Subject: Cleaning drones for our depots

Hello,

We wash solar farms and building fronts from some forty depots. Lifts and rope crews are slow, so we want a multirotor drone that sprays a high-pressure jet, fed through a hanging hose by the pumps on our vans. We need 150 a year. Our own mechanics will fly and mend them with hand tools, so blades, arms and motors must change singly, and blades on site.

The pumps give 15 L/min at 280 bar. The hose ends in a female M22 x 1.5 union with a 14 mm spigot, and hangs from a snap hook that needs a 14 mm eye. The drone must lift 100 m of full hose, which weighs 21 kg. With 30 m of hose we need 16 minutes in the air. Our chargers take 14-cell, 51.8 V packs.

The pilot must start and stop the jet from the ground, and aim it in flight anywhere from level to 40 degrees down. Everything gets wet, often with detergent. If one motor stops, the drone must still come down under control.

We take off between rows of panels, so it may span 3.2 m at most over the turning blades. In the van it gets 1.35 x 1.35 m of floor and 0.8 m of height; whatever sticks out for the jet may come off first. Two people lift it, so no more than 32 kg with its battery and without hose.

We can pay about 11,000 euros each, with one battery. We understand that you have machining, sheet metal, welding, tube work and printing in house, and the usual suppliers of castings, mouldings, composites, extrusions, rubber, springs and electronics.

Regards,
Head of fleet

The designer's answer:

**What the hose and the jet ask**

- Lift: I expect about 29 kg with the battery. With 21 kg of hose, that is 50 x 9.81 / 6 = 82 N a rotor, if six share it.
- Recoil: 280 bar gives a jet of √(2 x 28e6 / 1000) = 237 m/s. At 0.25 kg/s it pushes back with 59 N. The drone leans about 7° to hold it (59 / 490). I size the lance for 140 N.
- Worst arm load: 200 N of thrust, one rotor at its peak torque.

**How many rotors fit in 3.2 m**

Blades as large as the span allows, 30 mm apart:

| Rotors | Blade circle | Disc area | Hover, full hose | One motor out |
|---|---|---|---|---|
| 4 | 1.31 m | 5.4 m² | 123 N each | cannot stay level |
| 6 | 1.05 m | 5.2 m² | 82 N each | four carry 123 N each |
| 8 | 0.86 m | 4.7 m² | 61 N each | easy, but two more of every arm, motor and controller |

Six is the cheapest layout that survives a stopped motor. I stop at a 920 mm circle: the motor already hovers with the full hose inside its rated torque, and shorter arms weigh and pack less. Rotors stand 950 mm from the centre and from each other.

**Arms that pack into the van**

Fixed arms would measure 2.02 m across, so they fold. Arms that come off would bring wet connectors and lost parts. Each arm folds sideways by 120° at 538 mm from the centre, with its blades laid back along it.

At 200 N the joint sees 200 x 0.412 = 82 N m. On the hinge alone, that is a couple of about 5 kN over its 16 mm tongue. So the hinge only guides, and a threaded sleeve, M48 x 1.5, closes over it and draws the two sockets together. At its thread the sleeve bears about 18 MPa in bending. An O-ring in it resists creep, and it slides back 44 mm to a stop ring.

The arm tube is 40 x 1.2 mm. At the mouth of the root clamp the moment is 200 x 0.835 = 167 N m, and 167,000 / 1,378 mm³ = 121 MPa, about half the yield of 6061-T6. Carbon tube of the same wall would save some 0.9 kg a drone. The mass limit doesn't need it, the price is against it, and a depot can fit a sawn aluminium tube.

**Where the hose hangs**

The legs stand 165 mm off the centre line, outside hub plates that reach up to 121 mm to each side. Rather than enlarge the plates, I join the arms with four braces at 232 mm and hang the legs from these. A tray between the legs carries battery, lance and hose keel, so the hose's 210 N passes through legs and braces into the arms. The keel's 14 mm eye takes the snap hook, and the water inlet doesn't carry the hose.

**Aiming the jet**

A fixed lance would make the drone pitch to aim. Instead a servo tilts the lance from 15° up to 45° down. A hose bent at the tilt joint would push against the servo, so water passes through a swivel and the hollow tilt shaft. A solenoid valve starts and stops it.

The drone leans 7 to 12° forward against the recoil, most with little hose in the air. With 5° up the jet would stay 2 to 7° below level; 15° brings it level and leaves 3° for headwind. A front cross bar level with the rails would stop the lance at about 8° up, so this bar crosses 20 mm above them on two milled blocks, and clears the lance by 6 mm.

The lance is 14 x 1.5 mm stainless tube. At 28 MPa its inner wall bears 28 x (7² + 5.5²) / (7² - 5.5²) = 118 MPa. Its nozzle lies 1,210 mm ahead of the centre, outside both front blade circles in plan.

| Axis | Needs | Has |
|---|---|---|
| Rotor | 82 N x 9 / 200 = 3.7 N m with full hose | 4 N m rated, 9 peak, direct drive; two 6001 bearings, the lower one taking thrust against a shoulder |
| Lance tilt | about 7.7 N m spraying, less the spring's 230 N x 27 mm = 6.2; at 15° up 7.5, less 187 N x 26 mm = 4.9; about 2.9 dry at 45° | 3.7 N m rated, 14.7 peak; two 6802 bearings |
| Arm fold, blade fold, nozzle angle | set by hand | sleeve, friction ring, wing nut |

The spring outweighs the dry lance, about 5.4 N m, so the nozzle stays up without power, at about 10°.

**Making 150 a year**

| Pieces | Material | Process | What it asks of the shape |
|---|---|---|---|
| Hub plates; deck | 6061-T6; phenolic laminate | routed | flat, 2 mm |
| Canopy | ASA | vacuum-formed on one male tool | sides that draw off; holes cut later |
| Power box | PA12 | nylon powder printing | none; no tool to pay for |
| Tray; brackets, keel, battery stops | 6061-T6; 5052-H32 | laser, the latter bent | 2 mm inner radius at bends |
| Arm, brace, rail and skid tubes | 6061-T6 | sawn | straight |
| Legs | 6061-T4 | bent | one radius, 60 mm |
| Root and pod clamps | 6061-T6 | sawn extrusion, bored | one section throughout |
| Fold sockets; propeller seats and straps | 7075-T6 | turned and milled; milled | - |
| Sleeves, tube ends, motor bases and bells | 6061-T6 | turned | round, with milled flats or windows |
| Collars, controller cases, tilt cheek, front rail blocks | 6061-T6 | milled | collar halves alike |
| Blades, tees; lamp caps | PA6-GF30; PC | injection moulded | even walls, draft |
| Lance, water fittings, tilt shaft | stainless 304 | sawn, turned, welded | hexagons from bar |
| Nozzle head | brass C360 | turned, milled | - |
| Gaskets and pads | EPDM, silicone, foam | die cut | flat |

Moulds pay for the blades, since 1,800 go into new drones each year and more as spares. An injection mould for 150 canopies would not.

**Bought parts**

Motor stators and magnet rings, servo, 400 bar swivel, valve, feed hose and coupler, a 1.3 mm tip, flight controller, radio, satellite module, camera, radar, range sensor, and a 14-cell 22 Ah pack.

**Keeping leads dry and hoses slack**

Arm leads run inside the tubes, coiled in the inner one so that the fold has slack. They enter a sealed box between the hub plates through potted bushes. Each motor's controller sits under it in a finned case with a gasket. The anti-spark battery plug is the main disconnect. A short slack hose joins valve and swivel.

**Assembly and repair**

Arms go into the lower hub, then braces, skid loops and the tray with its tilt unit. The upper plate closes the power box once the leads are plugged in. Lance, pods, battery, canopy and propellers follow.

Two shoulder screws free a pair of blades. A pod comes off after two clamp screws, its side screws and its leads. The lance unscrews with a 17 mm spanner.

**Check against the brief**

| Target | Verdict |
|---|---|
| Lift 21 kg of hose | to be tested: by calculation 3.7 of 4 N m, in calm air |
| 16 minutes with 30 m of hose | just missed by calculation: 58 N a rotor takes 2.1 kW ideally, 3.4 kW at an assumed 62%; 80% of 1,140 Wh lasts 0.27 h, but under 16 minutes with the lean against the jet (2% more power) and 27 W of electronics. The pack must grow, within the 32 kg |
| 280 bar, 15 L/min | to be tested; a 1.3 mm tip passes 18.8 L/min ideally, about 15 at a coefficient of 0.8, if 280 bar reach it. The hose's loss must be worked out first, from a bore that the buyer has yet to name, and may change the tip |
| M22 x 1.5 union, 14 mm eye, 14-cell pack | met: male M22 x 1.5 inlet with a 14 mm bore, 14 mm hole in the keel, 51.8 V pack |
| Jet level to 40° down, started and stopped remotely | met, up to a headwind that leans the drone 3° more: the recoil leans it 12° at most, and the lance tilts from 15° up to 45° down |
| One motor out | to be tested: 123 N is above rated torque but below peak, so it must land at once, and it gives up its heading. How long the motors bear these 5.5 N m must be worked out against a descent from 100 m. The flight controller then shuts the valve by itself, or the jet would sweep round |
| 3.2 m over blades | met: 2.82 m |
| 1.35 x 1.35 x 0.8 m packed | met: about 1.20 m across, 0.68 m high, lance off |
| 32 kg | to be tested: the estimate with aluminium tubes is about 29 kg |
| Wet use | to be tested in spray; the buyer must name the detergents, since strong alkali attacks anodised aluminium |
| Hand-tool repair, single parts | met for blades and motors; a whole arm also changes singly, but the canopy and the upper plate must come off and its brace collar be loosened first |
| 150 a year | not shown: the processes chosen suit three drones a week, but shop hours and suppliers' capacity must be worked out |
| 11,000 euros | not costed; aluminium tubes, six rotors and the formed canopy serve it. A priced parts list must show it before release |

Weak spots, all still open:

- Tilted more than about 14° down, the lance reaches below the skids, so it must be raised before landing. A range sensor facing down, still to be tried beside the hanging hose and in spray, must make the flight controller do this in time.
- The front blades reach 73 mm further forward than the nozzle, and 107 mm with the lance fully up, so the pilot must judge walls by the blades. The flight controller also stops the approach by the radar; the distance has to be tested on glass and in spray.
- Blade roots bear an estimated 50 MPa at full thrust and need a fatigue test, with wet blades, since water weakens PA6; if they break, the root must be thickened.
- The battery leads disturb the compass by an estimated 11 µT with full hose, although it stands at the far end of the hub. Against some 20 µT of level earth field that can turn the heading by 30°, so the flight controller corrects it by the measured battery current, at a rate taken from each drone while it is tied down.
- The servo has no brake. If its power fails with the lance lowered, the spring may not turn the gears back; that must be measured, and the servo changed if it can't.
- Tilted more than about 8° up, the lance crosses the middle of the camera's picture. Level spraying takes up to 12°, so the camera must move off the centre line.

**Open points**

- The model below doesn't have the range sensor yet. The trial beside the hose and in spray has to settle its kind and place, and no drone is released before it raises the lance in time.
- Nor is any released before the valve's shut-off, the stop before walls and the compass correction have been tried in flight.

design.py (build123d, millimetres) builds the pieces and their assembly, and ends with product, the parts list, where each made piece names the folder of its shop programs. Its other words: bodies: what moves as one, the first standing still; joins: how the copies of a body hold; joints: a tree, each at 0 in the pose drawn; stops: copies that meet at the end of a range; springs: their two ends; cables: drawn only; order: each copy with the way it comes from, and how far; show: about six seconds of the product at work; carries: the load of its use; yearly: how many are made in a year; spec: the ratings, loads, sizes and flows of such a product; drives: what moves each axis; tools: tool points with their payload; balances: it walks, flies, swims or balances. Part 1 of 4:

FILE: design.py
"""Six-rotor hose-fed cleaning drone: folding arms, integrated motor pods, loop skids and a tilting lance."""

import math
from collections import defaultdict
from functools import cache
from itertools import accumulate

from build123d import *


def hole(at, along, d, depth, **more):
    """A hole from its mouth. tap, tap_depth, pitch, ream, countersink, counterbore (d, depth), blind and flat (bottom) say more."""
    return dict(at=tuple(at), along=tuple(along), d=d, depth=depth, **more)


UP, DOWN, BOTH = (0, 0, 1), (0, 0, -1), (1, -1)
CORNERS = [(1, 1), (-1, 1), (-1, -1), (1, -1)]
M3_CLEAR, M4_CLEAR, M3_CORE, M4_CORE = 3.4, 4.5, 2.5, 3.3
DOWEL_D, DOWEL_L, DOWEL_SLIP = 4, 8, 4.05

# ---------------------------------------------------------------- main sizes
ARM_Z, ROTOR_R, FOLD_R = 556, 950, 538
ARM_ANGLES = [0, 60, 120, 180, 240, 300]
TUBE_D, TUBE_WALL, TUBE_START = 40, 1.2, 67
CLAMP_BORE, LEAD_IN = TUBE_D + 0.1, 0.8  # root and pod clamps are bored for the tube

# ---------------------------------------------------------------- hub, under the canopy
PLATE_T, DECK_T, SHEET_T, BEND_R = 2, 2, 2, 2
EDGE_BREAK = 0.3  # round the lower plate, where hands lift the drone
CLAMP_R, CLAMP_L, CLAMP_H, CLAMP_FLANGE, CLAMP_LUG = 90, 50, 23, (47, 5), (32, 20)
CLAMP_BOLTS, CLAMP_DOWELS, CLAMP_SCREWS = [(18 * x, 19.5 * y) for x, y in CORNERS], [(0, 19.5 * y) for y in BOTH], [(8 * x, 27.5) for x in BOTH]
CLAMP_WAY, CLAMP_PIN_X = 38, 16  # the tube stops on the shoulder round the way, and a screw's tip in its side sets its roll
LOWER_Z, UPPER_Z = ARM_Z - CLAMP_H - PLATE_T, ARM_Z + CLAMP_H
FLOOR_Z = LOWER_Z + PLATE_T
LOWER_EDGE = [(45, -172), (108, -134), (121, -100), (121, 85), (106, 126), (40, 180)]
UPPER_EDGE = [(50, -156), (105, -124), (117, -85), (117, 85), (105, 124), (50, 156)]
PILLARS = [(36 * x, 119 * y) for x, y in CORNERS]
DAMPERS, DAMPER_H, DECK = [(42 * x, 32 * y) for x, y in CORNERS], 15, (102, 82)
BOX_ROOM, BOX_WALL, BOX_FLOOR, BOX_SIDES, BOX_WAY_Z = 57, 2.5, 2, 12, 563  # the sealed box of the power board, closed by the upper plate
BOX_WAYS, BOX_SEAL_T, BOX_SQUEEZE, BOX_SEAL_OVER = [*ARM_ANGLES, 90, 150, 210, 270, 330], 3, 1, 0.5
BOX_H = 2 * CLAMP_H - BOX_SEAL_T + BOX_SQUEEZE
POWER_D, POWER_RISE, BOARD_T = 112, 8, 1.6
POWER_Z = FLOOR_Z + BOX_FLOOR + POWER_RISE
POWER_HOLES = [(42 * x, 24 * y) for x, y in CORNERS]
OUTPUT_R, OUTPUT_PITCH, INPUT_Y, INPUT_PITCH, SIGNAL_R, AUX_R = 44, 12, 37, 14, 31, 35
VOLTS, FULL_VOLTS, LOOM_R, CAMERA_PLUG_R, VALVE_PLUG_R = 51.8, 58.8, 30, 45, 26
SOCKET_Y, SOCKET_CUT, SOCKET_PITCH = 164, (29, 15), 38
BUTTON_AT, GROMMETS, LOOM_GROMMET, GROMMET_HOLE = (-86, 56), [(86, -62), (0, -100)], (-80, -46), 16
MAST_AT, MAST_H, RECEIVER_Y = (0, -85), 36, -136  # the compass stands under the crest of the canopy, at the far end from the battery leads
ANTENNAS, ANTENNA_L, ANTENNA_GROMMETS = [(105, -98), (-105, -98)], 146, [(96, -96), (-96, -96)]

# ---------------------------------------------------------------- canopy
RIM_Z, CANOPY_WALL, ARM_HOLE_D, ARM_HOLE_Z = 538, 1.9, 50, 552.5
CANOPY_FOOT = 534
# stations: y, half width, height of the crown, depth of the channel down the back
CANOPY_ROWS = [(-201, 58, 555, 0), (-185, 88, 585, 0), (-160, 111, 612, 0), (-125, 127, 633, 0), (-85, 135, 641, 0), (-45, 138, 639, 1.5), (-5, 138, 635, 5), (55, 137, 628, 6),
               (115, 130, 620, 6), (160, 112, 612, 5), (186, 86, 601, 3), (202, 58, 582, 1)]
# a station's arch: parts of its half width, of its height and of the channel's depth
CANOPY_ARCH = [(1, 0, 0), (0.985, 0.26, 0), (0.96, 0.48, 0), (0.91, 0.67, 0), (0.8, 0.83, 0), (0.61, 0.94, 0), (0.42, 0.985, 0), (0.32, 0.992, 0.25), (0.22, 0.997, 0.9), (0, 1, 1)]
ARCH_X, ARCH_FROM, ARCH_TO, ARCH_LEAN = 126, -68, 52, 5
CHEEKS = [(35, 167), (145, 167), (240, 193), (300, 193), (90, 199), (270, 197)]  # flats round the arms, at the tail and at the nose: direction, distance
NOSE_HALF, NOSE_STEP, NOSE_RAMP, SCOOP_ANGLES = 51, 5, 30, (240, 300)  # the flats round the front arms are sunk beside the nose
BRACKET_YS, BRACKET_W, BRACKET_BOLT_X, BRACKET_SCREW_Z = (-50, 40), 16, 108, 551

# ---------------------------------------------------------------- arm fold: x along the arm from the joint's face, profiles as (radius, x)
PIN_Y, PIN_D, PIN_L, LUG, LUG_R, TONGUE, STEP_Y = 16, 5, 26, 5, 4, 16, 4
FORK_GAP, FORK_FLOOR, TONGUE_FLOOR, PIN_GRIP = TONGUE + 0.2, 9.8, 12.5, 0.02
PIN_BORE = 2.8  # a coiled spring pin, fast in the fork, springs out against the tongue's eye: about 2.8 N m of friction holds the folded arm
FOLD_ANGLE, SLEEVE_TRAVEL, SLEEVE_THREAD, SLEEVE_PITCH = 120, 44, 48, 1.5
INNER_SEAT, OUTER_SEAT, RIVET_XS = -14, 16, (-47, 37)
FORK_OUT = [(21.5, -57), (22, -56.5), (22, -23), (23, -23), (24, -22), (24, -14), (23, -13), (23, LUG)]
FORK_IN = [(20.6, -57), (20.1, -56.5), (20.1, INNER_SEAT), (12.5, INNER_SEAT), (11, INNER_SEAT + 1.5), (11, LUG)]
TONGUE_OUT = [(23, -LUG), (23, 14), (22, 14), (22, 63.5), (21.5, 64)]
TONGUE_IN = [(11, -LUG), (11, OUTER_SEAT - 1.5), (12.5, OUTER_SEAT), (20.1, OUTER_SEAT), (20.1, 63.5), (20.6, 64)]
SLEEVE_OUT = [(25.5, -21), (26.5, -19), (26.5, 18), (25, 20)]
SLEEVE_IN = [(24.4, -21), (24, -20.6), (24, -11), (23.2, -11), (23.2, 14), (22.1, 14), (22.1, 19.6), (22.5, 20)]
SLEEVE_GROOVE = (23.2, 16, 18)
SLEEVE_KNURL = (-17, 16)  # the grip is knurled from and to; the thread and the flange are greased
RING_X, RING_D, RING_W, RING_LUG, RING_SCREW_Z, SLIT = 64, 47, 10, (14, 34), -28.5, 2

# ---------------------------------------------------------------- pod: origin on the rotor's axis at the height of the arm, x outward
POD_FROM, POD_TO, POD_HALF, POD_RING, POD_TOP, POD_FLANGE = -52, 48, 32, 46, 24, 5
POD_LUG, POD_LUG_TO, POD_LUG_Z, POD_SCREW_XS, POD_SCREW_Z, POD_PIN_XS, TUBE_END = 9, 24, -38, (-38, 10), -30, (-9, 38), 12
WAY_X, WAY_D = 22, 16
CASE_FROM, LID_Z, CASE_FLOOR, CASE_WALL, FIN = -93, 47, 28, 4, 4
GASKET_T, SQUEEZE, LID_POST, CASE_BOSS = 1, 0.2, 6.8, 10.8  # the lid seats on posts and the board on lands, so that gasket and pad are squeezed a fifth
CASE_TOP = LID_Z - GASKET_T + SQUEEZE
MOTOR_BOLTS, LID_BOLTS = [(27 * x, 27 * y) for x, y in CORNERS], [(-83, 27 * y) for y in BOTH]
PHASES, PHASE_D, PHASE_PIN, PHASE_SOCKET = [(-37, y) for y in (-12.5, 0, 12.5)], 6, (4, 22), (6, 11)  # the motor plugs into the board as it is set down
ESC_GAP, ESC_BOLTS, ESC_WINDOW, PAD_T = 1, [(x, y * s) for x, y in ((-44, 23), (38, 22)) for s in BOTH], (17.2, 5.5, 10), 1  # window: x, width, length
PAD_EDGE = [(-84, 19), (-76, 19), (-76, 27), (-50, 27), (-50, 19), (-20, 19), (-20, 27), (20, 27), (20, 18), (43, 18)]
ESC_INPUTS, ESC_SIGNAL, ESC_LAMP, WIRE_HOLE = [(24.5, 3.8), (24.5, -3.8)], (39, -5.5), (39, 5), 3.75
RIB_ZS, RIB_W, RIB_DEEP = (31, 39), 4, 1.5

# ---------------------------------------------------------------- motor: profiles as (radius, z)
BASE_Z = LID_Z + SHEET_T
BEARING_ZS, STATOR_Z, STATOR_H, SLOTS, POLES = (54, 73), 59, 20, 36, 42
BASE_OUT = [(43.5, BASE_Z), (44, 49.5), (44, 54), (21, 54), (21, STATOR_Z), (17.97, STATOR_Z), (17.97, 80), (17.5, 81)]
WAVE_WASHER = (23, 27.6, 0.3, 1.4)  # the upper bearing slides in its seat, on a wave washer: bore, outside, sheet, working height
WAVE_Z = BEARING_ZS[1] - WAVE_WASHER[3]
BASE_IN = [(14.5, BASE_Z), (14.5, 53), (13.99, 54), (13.99, 62), (12, 62), (12, WAVE_Z), (14.005, WAVE_Z), (14.005, 80.6), (14.4, 81)]
BELL_TOP = 95
BELL_OUT = [(50, 80), (50.45, 80.5), (50.45, 84), (52, 84), (52, 87.5), (48, 90.5), (25, 92), (21, BELL_TOP)]
BELL_IN = [(48.5, 80), (48.5, 86), (8, 86), (8, 94.6), (8.4, BELL_TOP)]
VENTS, VENT_R, VENT_W, VENT_Z, WINDOWS, WINDOW_R, WINDOW_W, WINDOW_ARC = 12, 45, 20, 85, 6, 34, 12, 28
SHAFT_OUT = [(5.6, 54.3), (6, 54.8), (6, 81), (7.7, 81), (8.02, 82), (8.02, BELL_TOP), (9, BELL_TOP), (9, 96.6), (8.6, 97)]
SHAFT_HOLE = hole((0, 0, SHAFT_OUT[0][1]), UP, 4.2, 16, tap=5, tap_depth=12)
SPACER_OUT, SPACER_IN = [(8, 62), (8, 73)], [(6.1, 62), (6.1, 73)]

# ---------------------------------------------------------------- propeller
PROP_D, BLADE_PIN, EYE_R, ROOT_T, WASHER_T = 920, 32, 16, 11, 1
SEAT_R, SEAT_T, EAR_R, POST_R, STRAP_T = 21, 8, 14, 12, 3
SEAT_RECESS = (18.1, 2.5)  # centres on the head of the shaft
SEAT_SCREWS = [(8 * x, 14 * y) for x, y in CORNERS]
BLADE_Z = BELL_TOP + SEAT_T + WASHER_T + ROOT_T / 2
STRAP_Z = BLADE_Z + ROOT_T / 2 + WASHER_T
# stations from the pin: x, leading y, trailing y, twist, thickness, height of the pitch line
# the root bears under 30 MPa in hover with the hose, and about 50 at full thrust
BLADE_ROWS = [(7, 13, -13, 0, 9.6, 0), (28, 17.5, -19.5, 4, 10.4, 0.1), (50, 20, -28, 13, 8.6, 0), (75, 24, -40, 19, 5.8, -1.5), (105, 25, -44, 20, 4.5, -4.5), (150, 23, -39, 18, 4.2, -6.5),
              (210, 20, -32, 15.5, 4, -8), (280, 17, -25, 13, 3.6, -9.5), (350, 13, -19, 11, 3, -11), (400, 9, -15, 9.5, 2.4, -12), (PROP_D / 2 - BLADE_PIN, 1, -12, 9, 1.8, -12.5)]
# narrow slots core the root from below; they follow the load round the pin, and run out as the blade thins
ROOT_WALL, SLOT_W, SLOT_LOOPS, SLOT_Y, SLOT_FROM, SLOT_TO = 4.5, 1.35, (12.2, 7.6), 2.6, 10, 85
EYE_PLAY, EYE_GROOVE, EYE_FLOOR, FRICTION_RING = 0.2, (5.6, 9.6), 3, (12, 3)  # a rubber ring in a groove of the eye presses on the upper washer
ROTOR_POSE = dict(zip(ARM_ANGLES, (90, 89, 91, 88, 85, 87)))
BLADE_EDGE, ROOT_EDGE, ROOT_TAPER = 1, 6.5, 0.1  # the edges are blunt at the root, and thin out along the blade
BLADE_FOLD = (-116.8, 118.6)  # folded back or forward, a blade meets the post of its seat

# ---------------------------------------------------------------- lamp cap: z along the arm from the pod's end
LAMP_R, LAMP_H, LAMP_WALL, SPIGOT_R, SPIGOT_L, LAMP_BORE, TAIL_W, TAIL_L, TAIL_H, LAMP_BOARD_D = 22.5, 13, 2, 19.85, 15, 18.3, 22, 39, 9, 34

# ---------------------------------------------------------------- collars: bore, wall, width, bolt from the axis, ear's end, ear's thickness
COLLAR_GAP, COLLAR_R, COLLAR_SLOT = 0.5, 232, (8, 34)
ARM_COLLAR, LEG_COLLAR, RAIL_COLLAR = (40, 3, 22, 32, 38, 4), (20, 2.5, 14, 21, 27, 6), (16, 2.5, 14, 17, 23, 6)
# tube ends: tube, bore, tongue's width and thickness, bolt to shoulder, shoulder to tube, plug
BRACE_END, BAR_END = (20, 17, 14, 5, 14, 4, 20), (16, 13, 12, 4, 10, 4, 16)
# tees: bore, outside, run, branch
LEG_TEE, RAIL_TEE, TEE_SEAT, TEE_BOLT, RAIL_TEE_BOLT = (20.1, 26, 40, 62), (16.1, 22, 54, 36), 13, 42, 21

# ---------------------------------------------------------------- landing gear
LEG_D, LEG_WALL, LEG_BEND, LEG_Y, KNEE_Z, TRACK, TOE_Y, SKID_HALF = 20, 1.5, 60, 148, 419, 610, 322, 172
FOAM_D, FOAM_UP, FOAM_BACK, SPLICE_D, SPLICE_L, SPLICE_SCREW = 32, 24, 36, 25, 46, 12
SKID_Z = FOAM_D / 2
SPLICE_OUT = [(SPLICE_D / 2 - 1, -SPLICE_L / 2), (SPLICE_D / 2, 1 - SPLICE_L / 2), (SPLICE_D / 2, SPLICE_L / 2 - 1), (SPLICE_D / 2 - 1, SPLICE_L / 2)]
SPLICE_IN = [(10.6, -SPLICE_L / 2), (10.1, 0.5 - SPLICE_L / 2), (10.1, SPLICE_L / 2 - 0.5), (10.6, SPLICE_L / 2)]

# ---------------------------------------------------------------- tray and what it carries
RAIL_D, RAIL_X, RAIL_Z, TRAY_CLAMP_Y = 16, 86, 360, 115
FRONT_RISE, RAIL_BLOCK_TO = 20, 27  # the front bar crosses above the rails, out of the way of the raised lance
TRAY_Z = RAIL_Z + COLLAR_GAP + RAIL_COLLAR[5]
TRAY_T, TRAY_HALF, TRAY_FROM, TRAY_TO, TRAY_SLOT = 3, 75, -132, 154, (38, 10, -118)
TRAY_GROMMET = (-34, -114)
BATTERY, BATTERY_Y, CUSHION, CUSHION_X, STRAP_YS, STRAP_W = (142, 235, 124), 20, (16, 190, 8), 57, (-7, 85), 20
STOP_W, STOP_H, STOP_FOOT, STOP_PAD, STOP_BOLT = 58, 22, 30, (56, 17, 3), (24, 22)  # a padded angle before and behind the battery; bolt: x, from the corner
VALVE_X, VALVE_Y, VALVE_BOLTS = 44, 108, (117, 139)
KEEL_FROM, KEEL_TOP_TO, KEEL_TO, KEEL_DROP = 5, 146, 190, 140
KEEL_X, KEEL_FOOT, KEEL_BOLTS, KEEL_EYE = -5, 26, [(-18, y) for y in (18, 56)], (24, KEEL_DROP - 13, 14)  # the eye takes the snap hook of the hose's sock: y, drop, d
RADAR, RADAR_AT, RADAR_BOLT_XS, RADAR_BOLT_Y, RADAR_SCREW_ZS = (62, 20, 62), (48, -97, 303), (34, 62), -101, (294, 322)
CAMERA, CAMERA_Y, CAMERA_Z, CAMERA_LAMP_X, CAMERA_SCREWS = (120, 30, 46), -149, 472, 36.5, [(34 * x, z) for x in BOTH for z in (501, 516)]
CAMERA_BOLTS = [(25 * x, -133) for x in BOTH]

# ---------------------------------------------------------------- tilt unit: origin on the tilt axis
TILT_Y, TILT_Z, TILT_POSE, TILT_RANGE = -45, 328, 1.5, (-15, 45)  # up: 12 degrees for the lean against the recoil, 3 for headwind
TILT_DROP = TRAY_Z - TILT_Z
PORT_FLAT, STOP_R, CHEEK_X, CHEEK_T, BLOCK_X, BLOCK_FLOAT = 17, 16.5, -11, 8, 18, 0.2
HUB_HALF, CORE_R, LEVER_R, LEVER_TIP, LEVER_TO = 10, 10, 27, 8, -3  # the hub is a bell crank: lance ahead, the spring's lever upright
SPRING_Y, POST_REACH, POST_STUD, POST_NECK = 150, 11, 7, (6, 3.6)
SPRING_X = LEVER_TO + POST_REACH
SPRING_D, SPRING_WIRE, SPRING_COILS, SPRING_STRETCH = 19, 3.2, 44, 37.5  # 230 N with the lance level: 6.2 N m, against 5.4 of the dry lance and 7.7 with water and jet
JOURNAL_R, TILT_BEARING = 7.506, (15, 24.01, 5)  # m5 on the shaft; bore, H7 seat and width of a 6802
SWIVEL_X, SWIVEL_THREAD, SWIVEL_PITCH, SWIVEL_STUD, SWIVEL_RELIEF = 28, 10, 1, 9, (4.2, 2)
TILT_OUT = [(7, -22), (JOURNAL_R, -21.5), (JOURNAL_R, CHEEK_X), (8.5, CHEEK_X), (8.5, -HUB_HALF), (LEVER_R + LEVER_TIP + 0.5, -HUB_HALF), (LEVER_R + LEVER_TIP + 0.5, LEVER_TO), (20.5, LEVER_TO), (20.5, HUB_HALF),
            (8.5, HUB_HALF), (8.5, BLOCK_X), (JOURNAL_R, BLOCK_X), (JOURNAL_R, 23.5), (7.3, 24), (7.3, SWIVEL_X), (SWIVEL_RELIEF[0], SWIVEL_X), (SWIVEL_RELIEF[0], SWIVEL_X + SWIVEL_RELIEF[1]),
            (SWIVEL_THREAD / 2, SWIVEL_X + SWIVEL_RELIEF[1]), (SWIVEL_THREAD / 2, SWIVEL_X + SWIVEL_STUD - 0.6), (4.4, SWIVEL_X + SWIVEL_STUD)]
TILT_BORE = hole((TILT_OUT[-1][1], 0, 0), (-1, 0, 0), 4.5, TILT_OUT[-1][1] + 3)
SPLINE_TEETH, SPLINE_TIP, SPLINE_ROOT, SPLINE_PLAY, SPLINE_L = 18, 3.8, 3.4, 0.03, 7  # the servo's output: 18 teeth, 7.6 across
DRIVE_BORE = hole((TILT_OUT[0][1], 0, 0), (1, 0, 0), 2 * SPLINE_ROOT, 9, flat=True)
SERVO_X, SERVO_BOLTS = -23, [(y, 8.5 * z) for y in (-54, 21) for z in BOTH]
CHEEK_SPAN, CHEEK_BOLT_YS, CHEEK_DOWEL_YS, BLOCK_SPAN, BLOCK_BOLT_YS, BLOCK_DOWEL_YS = (-61, 27), (-20, 17), (-11, 8), (-18, 24), (-11, 17), (-2, 8)
SWIVEL_NUT, SWIVEL_BODY, SWIVEL_INLET = (19, 14), (26, 30), (56, 24)  # hexagon and length; square and length; x of the inlet stud and y of its end
UNION_NUT, UNION_L, FERRULE, HOSE_D, HOSE_BORE = (17, 15), 38, 16, 12, 6.4  # feed hose with 8L union nuts, M14 x 1.5

# ---------------------------------------------------------------- lance and water fittings: M14 x 1.5 pressure-washer threads, each stud with an O-ring in its relief
LANCE_D, LANCE_WALL, LANCE_L, PORT_D, PORT_PITCH, PORT_L, PORT_RELIEF, WATER_D = 14, 1.5, 1050, 14, 1.5, 9, 2.5, 5
PORT_SEAL_D = 14.2  # the bore that a stud's O-ring seals in
STUD = [(6, -PORT_L), (7, 1 - PORT_L), (7, -PORT_RELIEF), (5.9, -PORT_RELIEF), (5.9, 0)]
LANCE_END_HEX, LANCE_END_L, LANCE_END_SEAT = 17, 16, 4
LANCE_END_OUT = [*STUD, (8.3, 0), (10, 1), (10, LANCE_END_L - 2), (8.3, LANCE_END_L)]
LANCE_END_IN = [(3, -PORT_L), (3, LANCE_END_SEAT), (7.04, LANCE_END_SEAT), (7.04, LANCE_END_L)]
FEED_L, INLET_HEX = 8, 24
FEED_OUT = [*STUD, (8.3, 0), (10, 1), (10, FEED_L - 1), (8.3, FEED_L), *[(r, FEED_L - z) for r, z in STUD[::-1]]]
FEED_TO = FEED_L + PORT_L
FEED_IN = [(3, -PORT_L), (3, FEED_TO - 7), (4, FEED_TO - 7), (4, FEED_TO - 3), (4.65, FEED_TO)]  # 24 degree cone of an 8L union
INLET_OUT = [*STUD, (11.7, 0), (14, 1.2), (14, 6.8), (11.7, 8), (9.9, 8), (9.9, 10.5), (11, 10.5), (11, 21), (10, 22)]  # M22 x 1.5 hose union
INLET_IN = [(3, -PORT_L), (3, 12), (7, 12), (7, 22)]

# ---------------------------------------------------------------- nozzle head: origin where the lance's line meets the upright pivot
# The eye turns on the lance's tip until the pivot stands upright, and is locked by a nut; the nose of the tip seals in a plain bore.
ROLL_NUT, TIP_NOSE, TIP_GROOVE, TIP_THREAD = (17, 4), (10, -24), (3.8, -22.5, -20.5), -13.5
LANCE_TIP_OUT = [(4.5, TIP_NOSE[1]), (TIP_NOSE[0] / 2 - 0.02, TIP_NOSE[1] + 0.5), (TIP_NOSE[0] / 2 - 0.02, TIP_THREAD), (6, TIP_THREAD), (7, TIP_THREAD + 1), *LANCE_END_OUT[2:]]
LANCE_TIP_IN = [(2.25, TIP_NOSE[1]), (2.25, LANCE_END_SEAT), *LANCE_END_IN[2:]]
# The hollow pivot is fast in the knuckle and turns in the eye between two O-rings; the wing nut clamps the eye against its head.
HEAD_R, EYE_L, EYE_FLAT, EYE_BORES, EYE_STEP = 10.5, 26, 7, (12, 10.2), -3
KNUCKLE_L, KNUCKLE_FLAT, KNUCKLE_DROP = 23, 8, 23
RING_LEAD, RING_LEAD_ANGLE = 1, 20  # lead-in for the coupler's O-ring, ISO 3601-2
NOZZLE_EYE_OUT = [(6.5, -11), (9.3, -9.5), (HEAD_R, -7), (HEAD_R, 8), (9, 9.5), (9, EYE_L - 0.5), (8.5, EYE_L)]
KNUCKLE_OUT = [*NOZZLE_EYE_OUT[:4], (9.5, 9), (9.5, KNUCKLE_L - 1), (8.5, KNUCKLE_L)]
PIVOT_THREAD, PIVOT_PITCH, PIVOT_END, PIVOT_HEX, PIVOT_PORT = 10, 1, -21.5, 15, 4
PIVOT_OUT = [(4.4, PIVOT_END), (PIVOT_THREAD / 2, PIVOT_END + 0.6), (PIVOT_THREAD / 2, -6.4), (EYE_BORES[1] / 2 - 0.03, -6.3), (EYE_BORES[1] / 2 - 0.03, 2.4), (EYE_BORES[0] / 2 - 0.03, 3), (EYE_BORES[0] / 2 - 0.03, EYE_FLAT),
             (PIVOT_HEX / 2, EYE_FLAT), (8.8, EYE_FLAT + 0.6), (8.8, EYE_FLAT + 2.2), (6.5, EYE_FLAT + 3.4)]
PIVOT_GROOVES = [(4.3, -5.4, -4), (4.5, -2.4, 2.4), (5.2, 4.2, 5.6)]
PIVOT_BORE = hole((0, 0, PIVOT_END), UP, WATER_D, 2 - PIVOT_END)
WING_T, WING_HUB, WING_SPAN, WING_LOOSE = 3.5, (15, 2.4), 33, 90
WING_OUT = [(WING_SPAN / 2, 0), (WING_SPAN / 2, WING_T), (WING_HUB[0] / 2, WING_T), (WING_HUB[0] / 2, WING_T + WING_HUB[1])]
COUPLER_L, TIP_L = 25, 9


# ================================================================ what follows from the sizes
def polar(r, angle, across=0):
    a = math.radians(angle)
    return r * math.cos(a) - across * math.sin(a), r * math.sin(a) + across * math.cos(a)


def frame(origin, x, z):
    return Plane(origin=origin, x_dir=x, z_dir=z).location


def aimed(origin, z):
    return Plane(origin=origin, z_dir=z).location


HUB_BOLTS, HUB_DOWELS = ([polar(CLAMP_R + x, a, y) for a in ARM_ANGLES for x, y in spots] for spots in (CLAMP_BOLTS, CLAMP_DOWELS))
POST_HOLE = hole((LEVER_TO, 0, LEVER_R), (-1, 0, 0), 6.8, HUB_HALF + LEVER_TO, tap=8)
BRACKET_BOLTS = [(BRACKET_BOLT_X * x, y) for x in BOTH for y in BRACKET_YS]
INNER_L = FOLD_R + INNER_SEAT - TUBE_START
OUTER_L = ROTOR_R + TUBE_END - FOLD_R - OUTER_SEAT

# the right rear brace and leg; the other three are their mirror images
BRACE_Z = ARM_Z - COLLAR_GAP - ARM_COLLAR[5] - BRACE_END[3] / 2
BRACE_A, BRACE_B = Vector(COLLAR_R, ARM_COLLAR[3], BRACE_Z), Vector(*polar(COLLAR_R, 60, -ARM_COLLAR[3]), BRACE_Z)
BRACE_WAY = (BRACE_B - BRACE_A).normalized()
BRACE_L = (BRACE_B - BRACE_A).length - 2 * (BRACE_END[4] + BRACE_END[5])
HIP_ALONG = (LEG_Y - BRACE_A.Y) / BRACE_WAY.Y
HIP = BRACE_A + BRACE_WAY * HIP_ALONG
LEG_POINTS = [HIP - Vector(0, 0, TEE_SEAT), Vector(HIP.X, HIP.Y, KNEE_Z), Vector(TRACK / 2, TOE_Y, SKID_Z), Vector(TRACK / 2, SKID_HALF, SKID_Z)]
SHIN = (LEG_POINTS[2] - LEG_POINTS[1]).normalized()
TOE_TURN = SHIN.get_angle(Vector(0, -1, 0))
EAR_NORMAL = Vector(1, 0, 0).cross(SHIN).normalized()
EAR_WAY = EAR_NORMAL.cross(SHIN) * -math.copysign(1, EAR_NORMAL.cross(SHIN).X)
BAR_OFFSET = EAR_WAY * LEG_COLLAR[3] - EAR_NORMAL * (COLLAR_GAP + LEG_COLLAR[5] + BAR_END[3] / 2)
LEG_CLAMP = LEG_POINTS[1] + SHIN * ((RAIL_Z - BAR_OFFSET.Z - KNEE_Z) / SHIN.Z)
BAR_EYE = LEG_CLAMP + BAR_OFFSET
BAR_L, RAIL_L = 2 * (BAR_EYE.X - BAR_END[4] - BAR_END[5]), 2 * (BAR_EYE.Y - TEE_SEAT)
FRONT_UP = SHIN * (FRONT_RISE / SHIN.Z)  # the front bar meets its legs further up
FRONT_EYE = BAR_EYE + FRONT_UP
FRONT_L = 2 * (FRONT_EYE.X - BAR_END[4] - BAR_END[5])
TRAY_BOLTS = [((RAIL_X - RAIL_COLLAR[3]) * x, TRAY_CLAMP_Y * y) for x, y in CORNERS]
HANGER_BOLTS, HANGER_DOWELS = ([(CHEEK_X - CHEEK_T / 2, TILT_Y + y) for y in left] + [(BLOCK_X + CHEEK_T / 2, TILT_Y + y) for y in right]
                               for left, right in ((CHEEK_BOLT_YS, BLOCK_BOLT_YS), (CHEEK_DOWEL_YS, BLOCK_DOWEL_YS)))
STOP_REACH = BATTERY[1] / 2 + STOP_PAD[2] + SHEET_T
STOP_BOLTS = [(STOP_BOLT[0] * x, BATTERY_Y + (STOP_REACH - STOP_BOLT[1]) * y) for x, y in CORNERS]
KEEL_STOP_BOLT = STOP_BOLTS[1]


def flipped(v, x, y):
    return Vector(v.X * x, v.Y * y, v.Z)


def arch_x(z, wall=0):
    """Where the flat of the canopy's side arch lies at height z."""
    return ARCH_X - (z - RIM_Z) * math.tan(math.radians(ARCH_LEAN)) - wall / math.cos(math.radians(ARCH_LEAN))


ARCH_NORMAL = Vector(math.cos(math.radians(ARCH_LEAN)), 0, math.sin(math.radians(ARCH_LEAN)))


def through(spots, top, thick, d, **more):
    return [hole((x, y, top), DOWN, d, thick, **more) for x, y in spots]


def port(at, along, **more):
    return hole(at, along, 12.5, 13.5, tap=PORT_D, pitch=PORT_PITCH, tap_depth=10.5, flat=True, **more)


def hanging_holes(x, bolt_ys, dowel_ys):
    return (through([(x, y) for y in bolt_ys], TILT_DROP, 13, M4_CORE, tap=4, tap_depth=10.5)
            + through([(x, y) for y in dowel_ys], TILT_DROP, 8, DOWEL_D - 0.2, ream=DOWEL_D - PIN_GRIP, blind=True))


HOLES = {
    "Lower plate": through(HUB_BOLTS + BRACKET_BOLTS + CAMERA_BOLTS, PLATE_T, PLATE_T, M4_CLEAR) + through(ANTENNAS, PLATE_T, PLATE_T, 6.4)
    + through(PILLARS + POWER_HOLES + [(SOCKET_PITCH / 2 * s, SOCKET_Y) for s in BOTH], PLATE_T, PLATE_T, M3_CLEAR)
    + through([BUTTON_AT], PLATE_T, PLATE_T, 12.2) + through(GROMMETS, PLATE_T, PLATE_T, GROMMET_HOLE) + through(HUB_DOWELS, PLATE_T, PLATE_T, DOWEL_SLIP),
    "Upper plate": through([*HUB_BOLTS, MAST_AT], PLATE_T, PLATE_T, M4_CLEAR) + through(PILLARS + DAMPERS, PLATE_T, PLATE_T, M3_CLEAR)
    + through([LOOM_GROMMET, *ANTENNA_GROMMETS], PLATE_T, PLATE_T, GROMMET_HOLE) + through(HUB_DOWELS, PLATE_T, PLATE_T, DOWEL_SLIP),
    "Deck": through(DAMPERS, DECK_T, DECK_T, M3_CLEAR),
    "Power box": through(POWER_HOLES, BOX_FLOOR, BOX_FLOOR, M3_CLEAR) + [hole((*polar(BOX_ROOM, a), BOX_WAY_Z - FLOOR_Z), (*polar(1, a), 0), WAY_D, BOX_WALL) for a in BOX_WAYS],
    "Tray": through(TRAY_BOLTS + HANGER_BOLTS + KEEL_BOLTS + STOP_BOLTS + [(VALVE_X, y) for y in VALVE_BOLTS] + [(x, RADAR_BOLT_Y) for x in RADAR_BOLT_XS], TRAY_T, TRAY_T, M4_CLEAR)
    + through([(SPRING_X, SPRING_Y)], TRAY_T, TRAY_T, 8.4) + through([TRAY_GROMMET], TRAY_T, TRAY_T, WAY_D) + through(HANGER_DOWELS, TRAY_T, TRAY_T, DOWEL_SLIP),
    "Root clamp": [hole((x, y, CLAMP_H * s), (0, 0, -s), M4_CORE, CLAMP_FLANGE[1], tap=4) for x, y in CLAMP_BOLTS for s in BOTH] + through(CLAMP_SCREWS, CLAMP_LUG[1] / 2, CLAMP_LUG[1] / 2 - 0.5, M4_CLEAR)
    + [hole((x, y, -CLAMP_LUG[1] / 2), UP, M4_CORE, CLAMP_LUG[1] / 2, tap=4) for x, y in CLAMP_SCREWS] + [hole((CLAMP_PIN_X, -CLAMP_FLANGE[0] / 2, 0), (0, 1, 0), M3_CORE, 5, tap=3)]
    + [hole((x, y, CLAMP_H * s), (0, 0, -s), DOWEL_D - 0.2, CLAMP_FLANGE[1], ream=DOWEL_D - PIN_GRIP) for x, y in CLAMP_DOWELS for s in BOTH],
    "Canopy": [hole((*polar(215 if a % 180 else 145, a), ARM_HOLE_Z), (*polar(-1, a), 0), ARM_HOLE_D, 60 if a % 180 else 30, flat=True) for a in ARM_ANGLES]
    + [hole((arch_x(BRACKET_SCREW_Z) * s, y, BRACKET_SCREW_Z), flipped(-ARCH_NORMAL, s, 1), M3_CLEAR, 4) for s in BOTH for y in BRACKET_YS],
    "Canopy bracket": [hole(Vector(arch_x(BRACKET_SCREW_Z) - BRACKET_BOLT_X, 0, BRACKET_SCREW_Z - FLOOR_Z) - ARCH_NORMAL * CANOPY_WALL, -ARCH_NORMAL, 4.2, 4)],
    "Inner tube": [hole((FOLD_R + RIVET_XS[0] - TUBE_START, 20 * s, 0), (0, -s, 0), 3.3, 4) for s in BOTH] + [hole((CLAMP_R + CLAMP_PIN_X - TUBE_START, -20, 0), (0, 1, 0), 3.1, 4)],
    "Outer tube": [hole((RIVET_XS[1] - OUTER_SEAT, 20 * s, 0), (0, -s, 0), 3.3, 4) for s in BOTH] + [hole((OUTER_L - TUBE_END + POD_PIN_XS[0], 20 * s, 0), (0, -s, 0), 3.1, 4) for s in BOTH],
    "Fork socket": [hole((RIVET_XS[0], 22 * s, 0), (0, -s, 0), 3.3, 4, countersink=6.8) for s in BOTH] + [hole((0, PIN_Y, 19), DOWN, 4.8, 38, ream=PIN_D - PIN_GRIP)],
    "Tongue socket": [hole((RIVET_XS[1], 22 * s, 0), (0, -s, 0), 3.3, 4, countersink=6.8) for s in BOTH] + [hole((0, PIN_Y, TONGUE / 2), DOWN, 4.8, TONGUE, ream=PIN_D - PIN_GRIP)],
    "Stop ring": [hole((RING_W / 2, RING_LUG[0] / 2, RING_SCREW_Z), (0, -1, 0), M3_CLEAR, RING_LUG[0] / 2 - 0.5), hole((RING_W / 2, -RING_LUG[0] / 2, RING_SCREW_Z), (0, 1, 0), M3_CORE, RING_LUG[0] / 2, tap=3)],
    "Pod clamp": through(MOTOR_BOLTS, POD_TOP, POD_FLANGE + 1, M4_CLEAR) + through([(WAY_X, 0)], POD_TOP, 8, WAY_D)
    + [hole((x, POD_LUG, POD_SCREW_Z), (0, -1, 0), M4_CLEAR, POD_LUG - 0.5) for x in POD_SCREW_XS] + [hole((x, -POD_LUG, POD_SCREW_Z), (0, 1, 0), M4_CORE, POD_LUG, tap=4) for x in POD_SCREW_XS]
    + [hole((x, POD_RING / 2 * s, 0), (0, -s, 0), M3_CORE, 5, tap=3) for x in POD_PIN_XS for s in BOTH],
    "Controller case": through(MOTOR_BOLTS, LID_Z, LID_Z - POD_TOP, M4_CLEAR) + through(LID_BOLTS, LID_Z, 10, M3_CORE, tap=3, tap_depth=7.5)
    + through(ESC_BOLTS, CASE_FLOOR, CASE_FLOOR - POD_TOP, M3_CORE, tap=3) + through([(WAY_X, 0)], CASE_FLOOR, CASE_FLOOR - POD_TOP, WAY_D),
    "Motor base": through(MOTOR_BOLTS, 54, 5, M4_CORE, tap=4) + through(PHASES, 54, 5, PHASE_D),
    "Motor bell": through(SEAT_SCREWS, BELL_TOP, 9, M4_CORE, tap=4),
    "Propeller seat": through(SEAT_SCREWS, SEAT_T, SEAT_T, M4_CLEAR, counterbore=(7.5, 4)) + through([(BLADE_PIN * s, 0) for s in BOTH], SEAT_T, SEAT_T, 5, tap=6),
    "Propeller strap": through([(BLADE_PIN * s, 0) for s in BOTH], STRAP_T, STRAP_T, 8.1),
    "Lamp cap": [hole((0, 20 * s, POD_PIN_XS[1] - POD_TO), (0, -s, 0), 3.1, 4) for s in BOTH],
    "Brace": [hole((HIP_ALONG - BRACE_END[4] - BRACE_END[5], 10, 0), (0, -1, 0), M4_CLEAR, 20)],
    "Leg tee": [hole((0, y, 13), DOWN, M4_CLEAR, 26) for y in (0, TEE_BOLT)],
    "Rail tee": [hole((RAIL_TEE_BOLT * s, -11, 0), (0, 1, 0), M3_CLEAR, 22) for s in BOTH],
    "Cross bar": [hole((BAR_L / 2 + RAIL_X * x + RAIL_TEE_BOLT * s, -8, 0), (0, 1, 0), M3_CLEAR, 16) for x in BOTH for s in BOTH],
    "Front bar": [hole((FRONT_L / 2 + RAIL_X * x, -8, 0), (0, 1, 0), M3_CLEAR, 16) for x in BOTH],
    "Rail block": [hole((0, -RAIL_TEE[1] / 2, FRONT_RISE), (0, 1, 0), M3_CLEAR, RAIL_TEE[1])],
    "Skid": [hole((x, LEG_D / 2, 0), (0, -1, 0), M3_CLEAR, LEG_D) for x in (SPLICE_SCREW, 2 * SKID_HALF - SPLICE_SCREW)],
    "Splice": [hole((SPLICE_D / 2, 0, SPLICE_SCREW * s), (-1, 0, 0), M3_CLEAR, SPLICE_D) for s in BOTH],
    "Tilt shaft": [DRIVE_BORE, port((0, -PORT_FLAT, 0), (0, 1, 0), counterbore=(PORT_SEAL_D, PORT_RELIEF), countersink=15.2), hole((0, -5, 0), (0, 1, 0), 4, 5, blind=True),
                   hole((-HUB_HALF, 0, STOP_R), (1, 0, 0), 3.8, HUB_HALF + LEVER_TO, ream=4 - PIN_GRIP), POST_HOLE],
    "Tilt cheek": [hole((CHEEK_X, y, z), (-1, 0, 0), M4_CORE, CHEEK_T, tap=4) for y, z in SERVO_BOLTS] + hanging_holes(CHEEK_X - CHEEK_T / 2, CHEEK_BOLT_YS, CHEEK_DOWEL_YS),
    "Swivel block": hanging_holes(BLOCK_X + CHEEK_T / 2, BLOCK_BOLT_YS, BLOCK_DOWEL_YS),
    "Nozzle eye": [hole((0, 0, EYE_FLAT), DOWN, EYE_BORES[1] - 0.2, 2 * EYE_FLAT, ream=EYE_BORES[1], countersink=EYE_BORES[0] + 1)],
    "Nozzle pivot": [hole((0, EYE_BORES[1] / 2, 0), (0, -1, 0), PIVOT_PORT, EYE_BORES[1])],
    "Nozzle knuckle": [hole((0, 0, -KNUCKLE_FLAT), UP, 9, 11, tap=PIVOT_THREAD, pitch=PIVOT_PITCH, tap_depth=8.5, flat=True)],
}


def leg_holes(hand):
    across = flipped(BRACE_WAY.cross(Vector(UP)), hand, 1)
    return [hole(flipped(HIP, hand, 1) - Vector(0, 0, TEE_BOLT) + across * LEG_D / 2, -across, M4_CLEAR, LEG_D),
            hole(((TRACK + LEG_D) / 2 * hand, SKID_HALF + SPLICE_SCREW, SKID_Z), (-hand, 0, 0), M3_CLEAR, LEG_D)]


def collar_holes(size):
    """The arm's collars take bolts and nuts; a half of the others has one clear hole and one tapped."""
    bolt, top, ear = size[3], COLLAR_GAP + size[5], size[5]
    return through([(0, bolt)], top, ear, M4_CLEAR) + (through([(0, -bolt)], top, ear, M4_CLEAR) if size == ARM_COLLAR else through([(0, -bolt)], top, ear, M4_CORE, tap=4))


def tube_end_profile(size):
    d, bore, tongue, _, neck, collar, plug = size
    return [(tongue / 2 - 3, -tongue / 2), (tongue / 2, 3 - tongue / 2), (tongue / 2, neck), (d / 2 - 1, neck), (d / 2, neck + 1), (d / 2, neck + collar),
            (bore / 2 - 0.15, neck + collar), (bore / 2 - 0.15, neck + collar + plug - 1), (bore / 2 - 0.6, neck + collar + plug)]


def tube_end_holes(size):
    return through([(0, 0)], size[3] / 2, size[3], M4_CLEAR)


# ================================================================ sketches and features that several pieces share
def outline(points, plane=Plane.XY, r=0):
    with BuildSketch(plane) as sketch:
        with BuildLine():
            Polyline(*points, close=True)
        make_face()
        if r:
            fillet(sketch.vertices(), r)
    return sketch.sketch


def half_section(outside, inside=None, axis="Z"):
    """The face between two profiles of (radius, place along the axis), to be revolved."""
    points = [*outside, *(inside or [(0, outside[0][1]), (0, outside[-1][1])])[::-1]]
    plane = {"X": Plane.YX, "Y": Plane.XY, "Z": Plane.XZ}[axis]
    return outline([p for p, q in zip(points, points[1:] + points[:1]) if p != q], plane)


def groove_section(root, rim, start, end, axis="Z"):
    return half_section([(rim, start), (rim, end)], [(root, start), (root, end)], axis)


def cut_holes(holes):
    """Cuts holes from the piece that is being built; threads are drawn at their major diameter."""
    tools = []
    for h in holes:
        at = Plane(origin=Vector(h["at"]) - Vector(h["along"]) * 0.01, z_dir=h["along"])
        tools.append(Solid.make_cylinder(h.get("ream", h["d"]) / 2, h["depth"] + 0.02, at))
        if "tap" in h:
            tools.append(Solid.make_cylinder(h["tap"] / 2, h.get("tap_depth", h["depth"]) + 0.02, at))
        if "counterbore" in h:
            tools.append(Solid.make_cylinder(h["counterbore"][0] / 2, h["counterbore"][1] + 0.01, at))
        if "countersink" in h:
            tools.append(Solid.make_cone(h["countersink"] / 2, 1, h["countersink"] / 2 - 1, at))
    if tools:
        add(tools, mode=Mode.SUBTRACT)


def block(x, y, z, mode=Mode.ADD):
    """A box from three (from, to) pairs."""
    add(Solid.make_box(*(abs(b - a) for a, b in (x, y, z)), Plane((min(x), min(y), min(z)))), mode=mode)


def rod(at, along, d, length, mode=Mode.ADD):
    add(Solid.make_cylinder(d / 2, length, Plane(origin=at, z_dir=along)), mode=mode)


def turned(outside, inside=None, holes=(), axis="Z"):
    with BuildPart() as part:
        revolve(half_section(outside, inside, axis), getattr(Axis, axis))
        cut_holes(holes)
    return part.part


def ring(bore, outside, height, z=0):
    return turned([(outside / 2, z), (outside / 2, z + height)], [(bore / 2, z), (bore / 2, z + height)])


def tube(d, wall, length, holes=()):
    with BuildPart() as part:
        with BuildSketch(Plane.YZ):
            Circle(d / 2)
            Circle(d / 2 - wall, mode=Mode.SUBTRACT)
        extrude(amount=length)
        cut_holes(holes)
    return part.part


def both_sides(edge):
    return [*edge, *[(-x, y) for x, y in edge[::-1]]]


# ================================================================ hub
def make_lower_plate():
    with BuildPart() as part:
        extrude(outline(both_sides(LOWER_EDGE), r=10), PLATE_T, UP)
        chamfer(part.edges().filter_by(Plane.XY), EDGE_BREAK)
        with BuildSketch():
            with Locations((0, SOCKET_Y)):
                RectangleRounded(*SOCKET_CUT, 2.5)
        extrude(amount=PLATE_T, mode=Mode.SUBTRACT)
        cut_holes(HOLES["Lower plate"])
    return part.part


def make_upper_plate():
    with BuildPart() as part:
        extrude(outline(both_sides(UPPER_EDGE), r=10), PLATE_T, UP)
        cut_holes(HOLES["Upper plate"])
    return part.part


def make_deck():
    with BuildPart() as part:
        with BuildSketch():
            RectangleRounded(*DECK, 8)
        extrude(amount=DECK_T)
        cut_holes(HOLES["Deck"])
    return part.part


def box_plan(apothem, z=0):
    with BuildSketch(Plane.XY.offset(z)) as face:
        RegularPolygon(apothem, BOX_SIDES, major_radius=False, rotation=180 / BOX_SIDES)
        fillet(face.vertices(), apothem - BOX_ROOM + 6)
    return face.sketch


def make_power_box():
    with BuildPart() as part:
        extrude(box_plan(BOX_ROOM + BOX_WALL), BOX_H, UP)
        extrude(box_plan(BOX_ROOM, BOX_FLOOR), BOX_H, UP, mode=Mode.SUBTRACT)
        cut_holes(HOLES["Power box"])
    return part.part


def make_box_seal():
    with BuildPart() as part:
        extrude(box_plan(BOX_ROOM + BOX_WALL + 3 * BOX_SEAL_OVER), BOX_SEAL_T, UP)
        extrude(box_plan(BOX_ROOM - BOX_SEAL_OVER), BOX_SEAL_T, UP, mode=Mode.SUBTRACT)
    return part.part


def clamp_bore(mouth, end):
    """The bore of a clamp along x, with a lead-in at its mouth."""
    r, way = CLAMP_BORE / 2, math.copysign(1, end - mouth)
    return half_section([(r + LEAD_IN, mouth), (r, mouth + LEAD_IN * way), (r, end)], axis="X")


def root_section():
    with BuildSketch(Plane.YZ) as face:
        Circle(CLAMP_H - 0.1)
        with Locations(*[(0, (CLAMP_H - CLAMP_FLANGE[1] / 2) * s) for s in BOTH]):
            Rectangle(*CLAMP_FLANGE)
        Rectangle(*CLAMP_LUG, align=(Align.MIN, Align.CENTER))
        fillet(face.vertices().filter_by(lambda v: abs(v.Y) > 1), 1.2)
        Rectangle(CLAMP_FLANGE[0], 8)  # flat for the side screw
        Circle(CLAMP_WAY / 2, mode=Mode.SUBTRACT)
    return face.sketch


def make_root_clamp():
    with BuildPart() as part:
        extrude(root_section(), CLAMP_L / 2, both=True)
        revolve(clamp_bore(CLAMP_L / 2, TUBE_START - CLAMP_R), Axis.X, mode=Mode.SUBTRACT)
        block((-CLAMP_L, CLAMP_L), (0, CLAMP_LUG[0]), (-SLIT / 2, SLIT / 2), Mode.SUBTRACT)
        cut_holes(HOLES["Root clamp"])
    return part.part


def canopy_station(k, wall):
    """The arch of a station; a wall is cut aslant where the canopy narrows and falls."""
    y, half, crown, channel = CANOPY_ROWS[k]
    before, after = CANOPY_ROWS[max(k - 1, 0)], CANOPY_ROWS[min(k + 1, len(CANOPY_ROWS) - 1)]
    side, top = (wall * math.hypot(1, (after[i] - before[i]) / (after[0] - before[0])) for i in (1, 2))
    points = [Vector((half - side) * u, y, CANOPY_FOOT + (crown - top - CANOPY_FOOT) * v - channel * w) for u, v, w in CANOPY_ARCH]
    points += [flipped(p, -1, 1) for p in points[-2::-1]]
    steps = [math.dist(p[:2], q[:2]) for p, q in zip(CANOPY_ARCH, CANOPY_ARCH[1:])]
    arch = Edge.make_spline(points, parameters=list(accumulate([0, *steps, *steps[::-1]])))
    return Face(Wire([arch, Edge.make_line(points[-1], points[0])]))

@cache
def canopy_body(wall=0.0):
    """The canopy as a solid; with wall, the room inside it, which is also the forming tool."""
    with BuildPart() as part:
        loft([canopy_station(k, wall) for k in range(len(CANOPY_ROWS))])
        for s in BOTH:  # arches over the side arms
            flat = Plane(origin=(arch_x(RIM_Z, wall) * s, 0, RIM_Z), x_dir=(s * ARCH_NORMAL.X, 0, ARCH_NORMAL.Z), z_dir=(-s * ARCH_NORMAL.Z, 0, ARCH_NORMAL.X))
            a, b = ARCH_FROM - wall / 3, ARCH_TO + wall / 3
            extrude(outline([(0, a * s), (0, b * s), (30, (b + 45) * s), (30, (a - 45) * s)], flat), 120, both=True, mode=Mode.SUBTRACT)
        for angle, distance in CHEEKS:
            split(bisect_by=Plane(origin=(*polar(distance - wall, angle), RIM_Z), z_dir=(*polar(ARCH_NORMAL.X, angle), ARCH_NORMAL.Z)), keep=Keep.BOTTOM)
        for angle in SCOOP_ANGLES:
            s = math.copysign(1, polar(1, angle)[0])
            corner = Vector(s * NOSE_HALF, (dict(CHEEKS)[angle] - NOSE_STEP - s * NOSE_HALF * polar(1, angle)[0]) / polar(1, angle)[1], RIM_Z)
            corner -= Vector(*polar(wall / math.cos(math.radians(NOSE_RAMP / 2)), angle + s * NOSE_RAMP / 2))
            along, ahead = Vector(*polar(150, angle + 90 * s)), Vector(*polar(40, angle - (90 - NOSE_RAMP) * s))
            lean = Vector(*polar(-ARCH_NORMAL.Z, angle), ARCH_NORMAL.X)
            extrude(Face(Wire.make_polygon([corner, corner + along, corner + along + ahead, corner + ahead])), 120, lean, both=True, mode=Mode.SUBTRACT)
    return part.part


def make_canopy():
    skins, rims = [], []
    for wall in (0.0, CANOPY_WALL):
        faces = canopy_body(wall).split(Plane.XY.offset(RIM_Z)).faces().sort_by(Axis.Z)
        rims.append(faces[0].outer_wire())
        skins += faces[1:]
    with BuildPart() as part:
        add(Solid(Shell([*skins, Face(rims[0], rims[1:])])))
        cut_holes(HOLES["Canopy"])
    return part.part


def angle_section(foot, leg, angle, plane):
    """A bent sheet: the foot lies on the first axis and ends in the outer corner at the origin; the leg turns up by angle."""
    c, s = polar(1, angle)
    inner = (-SHEET_T * math.tan(math.radians(angle / 2)), SHEET_T)
    with BuildSketch(plane) as sketch:
        with BuildLine():
            Polyline((-foot, 0), (0, 0), (leg * c, leg * s), (leg * c - SHEET_T * s, leg * s + SHEET_T * c), inner, (-foot, SHEET_T), close=True)
        make_face()
        fillet(sketch.vertices().sort_by_distance((0, 0, 0))[0], BEND_R + SHEET_T)
        fillet(sketch.vertices().sort_by_distance((*inner, 0))[0], BEND_R)
    return sketch.sketch


# brackets: outer corner, the foot's way to it, the side that the leg turns to, foot, leg, angle, width, and holes as (from the corner, across, d)
CANOPY_BRACKET = ((arch_x(FLOOR_Z, CANOPY_WALL) - BRACKET_BOLT_X, 0, 0), (1, 0, 0), UP, 25, 26, 90 + ARCH_LEAN, BRACKET_W, [(arch_x(FLOOR_Z, CANOPY_WALL) - BRACKET_BOLT_X, 0, M4_CLEAR)], [])
CAMERA_BRACKET = ((0, CAMERA_Y - SHEET_T, LOWER_Z), (0, -1, 0), DOWN, 26, LOWER_Z - CAMERA_Z - CAMERA[2] / 2, 90, 84,
                  [(y - CAMERA_Y + SHEET_T, x, M4_CLEAR) for x, y in CAMERA_BOLTS], [(LOWER_Z - z, x, M3_CLEAR) for x, z in CAMERA_SCREWS])
RADAR_BACK = RADAR_AT[1] + RADAR[1] / 2 + SHEET_T
RADAR_BRACKET = ((RADAR_AT[0], RADAR_BACK, TRAY_Z), (0, 1, 0), DOWN, 22, TRAY_Z - RADAR_SCREW_ZS[0] + 8, 90, 44,
                 [(RADAR_BACK - RADAR_BOLT_Y, x - RADAR_AT[0], M4_CLEAR) for x in RADAR_BOLT_XS], [(TRAY_Z - z, 0, M3_CLEAR) for z in RADAR_SCREW_ZS])
KEEL_Y = (KEEL_FROM + KEEL_TO) / 2
HOSE_KEEL = ((KEEL_X, KEEL_Y, TRAY_Z), (1, 0, 0), DOWN, KEEL_FOOT, KEEL_DROP, 90, KEEL_TO - KEEL_FROM,
             [(KEEL_X - x, KEEL_Y - y, M4_CLEAR) for x, y in [*KEEL_BOLTS, KEEL_STOP_BOLT]], [(KEEL_EYE[1], KEEL_Y - KEEL_EYE[0], KEEL_EYE[2])])
BATTERY_STOP = ((0, STOP_REACH, 0), (0, 1, 0), UP, STOP_FOOT, STOP_H, 90, STOP_W, [(STOP_BOLT[1], STOP_BOLT[0] * s, M4_CLEAR) for s in BOTH], [])


def bracket(size, more=()):
    corner, way, side, foot, leg, angle, width, foot_holes, leg_holes = size
    at = Plane(origin=corner, x_dir=way, z_dir=side)
    c, s = polar(1, angle)
    with BuildPart() as part:
        extrude(angle_section(foot, leg, angle, Plane(origin=corner, x_dir=way, z_dir=-at.y_dir)), width / 2, both=True)
        cut_holes([hole(at.from_local_coords((-a, b, 0)), side, d, SHEET_T) for a, b, d in foot_holes])
        cut_holes([hole(at.from_local_coords((a * c, b, a * s)), at.z_dir * c - at.x_dir * s, d, SHEET_T) for a, b, d in leg_holes])
        cut_holes(more)
    return part.part


def make_canopy_bracket():
    return bracket(CANOPY_BRACKET, HOLES["Canopy bracket"])


def make_camera_bracket():
    return bracket(CAMERA_BRACKET)


def make_radar_bracket():
    return bracket(RADAR_BRACKET)


def make_battery_stop():
    return bracket(BATTERY_STOP)


def keel_edge():
    """The keel as seen from the side, with a notch for the rear battery strap."""
    above, (a, b) = -2 * KEEL_FOOT, (STRAP_YS[1] + (STRAP_W / 2 + 4) * s for s in BOTH)
    points = [(KEEL_FROM, above), (b, above), (b, 12), (a, 12), (a, above), (KEEL_TOP_TO, above), (KEEL_TOP_TO, 20), (KEEL_TO, KEEL_DROP), (KEEL_FROM, KEEL_DROP)]
    return outline([(y, TRAY_Z - drop) for y, drop in points], Plane.YZ, 5)


def make_hose_keel():
    # takes the hook of the hose and stiffens the tray
    with BuildPart() as part:
        add(bracket(HOSE_KEEL))
        extrude(keel_edge(), 2 * KEEL_FOOT, both=True, mode=Mode.INTERSECT)
    return part.part


def board(face, screws=(), wires=()):
    with BuildPart() as part:
        extrude(face, BOARD_T, UP)
        cut_holes([*through(screws, BOARD_T, BOARD_T, 3.2), *wires])
    return part.part


def disc(d):
    return Face(Wire.make_circle(d / 2))


def make_power_board():
    outputs = through([polar(OUTPUT_R, a, OUTPUT_PITCH / 2 * s) for a in ARM_ANGLES for s in BOTH], BOARD_T, BOARD_T, WIRE_HOLE)
    return board(disc(POWER_D), POWER_HOLES, outputs + through([(INPUT_PITCH / 2 * s, INPUT_Y) for s in BOTH], BOARD_T, BOARD_T, 4.4))


def controller_plan():
    """The board fills the case; the signal and lamp cables come up through a window."""
    with BuildSketch() as face:
        add(case_room(gap=ESC_GAP))
        with Locations((ESC_WINDOW[0], 0)):
            RectangleRounded(*ESC_WINDOW[1:], 2, mode=Mode.SUBTRACT)
    return face.sketch


def make_controller_board():
    return board(controller_plan(), ESC_BOLTS, through(PHASES + ESC_INPUTS, BOARD_T, BOARD_T, WIRE_HOLE))


def make_lamp_board():
    return board(disc(LAMP_BOARD_D))


# ================================================================ arms
def make_inner_tube():
    return tube(TUBE_D, TUBE_WALL, INNER_L, HOLES["Inner tube"])


def make_outer_tube():
    return tube(TUBE_D, TUBE_WALL, OUTER_L, HOLES["Outer tube"])


def lug_section(way, floor):
    """A hinge lug seen along its pin, from the floor that it stands on."""
    with BuildSketch() as sketch:
        with Locations((way * (LUG - floor - 1) / 2, PIN_Y)):
            Rectangle(LUG + floor + 1, 2 * LUG)
        fillet(sketch.vertices().group_by(Axis.X)[-1 if way > 0 else 0], LUG_R)
    return sketch.sketch


def make_fork_socket():
    with BuildPart() as part:
        block((-60, 0), (-30, STEP_Y), (-30, 30))
        block((-60, -FORK_FLOOR), (STEP_Y, 30), (-30, 30))
        extrude(lug_section(1, FORK_FLOOR), 30, both=True)
        block((-FORK_FLOOR, LUG), (STEP_Y, 30), (-FORK_GAP / 2, FORK_GAP / 2), Mode.SUBTRACT)
        revolve(half_section(FORK_OUT, FORK_IN, "X"), Axis.X, mode=Mode.INTERSECT)
        cut_holes(HOLES["Fork socket"])
    return part.part


def make_tongue_socket():
    with BuildPart() as part:
        block((0, 70), (-30, STEP_Y), (-30, 30))
        block((TONGUE_FLOOR, 70), (STEP_Y, 30), (-30, 30))
        extrude(lug_section(-1, TONGUE_FLOOR), TONGUE / 2, both=True)
        revolve(half_section(TONGUE_OUT, TONGUE_IN, "X"), Axis.X, mode=Mode.INTERSECT)
        cut_holes(HOLES["Tongue socket"])
    return part.part


def make_lock_sleeve():
    with BuildPart() as part:
        revolve(half_section(SLEEVE_OUT, SLEEVE_IN, "X"), Axis.X)
        revolve(groove_section(21, *SLEEVE_GROOVE, "X"), Axis.X, mode=Mode.SUBTRACT)
    return part.part
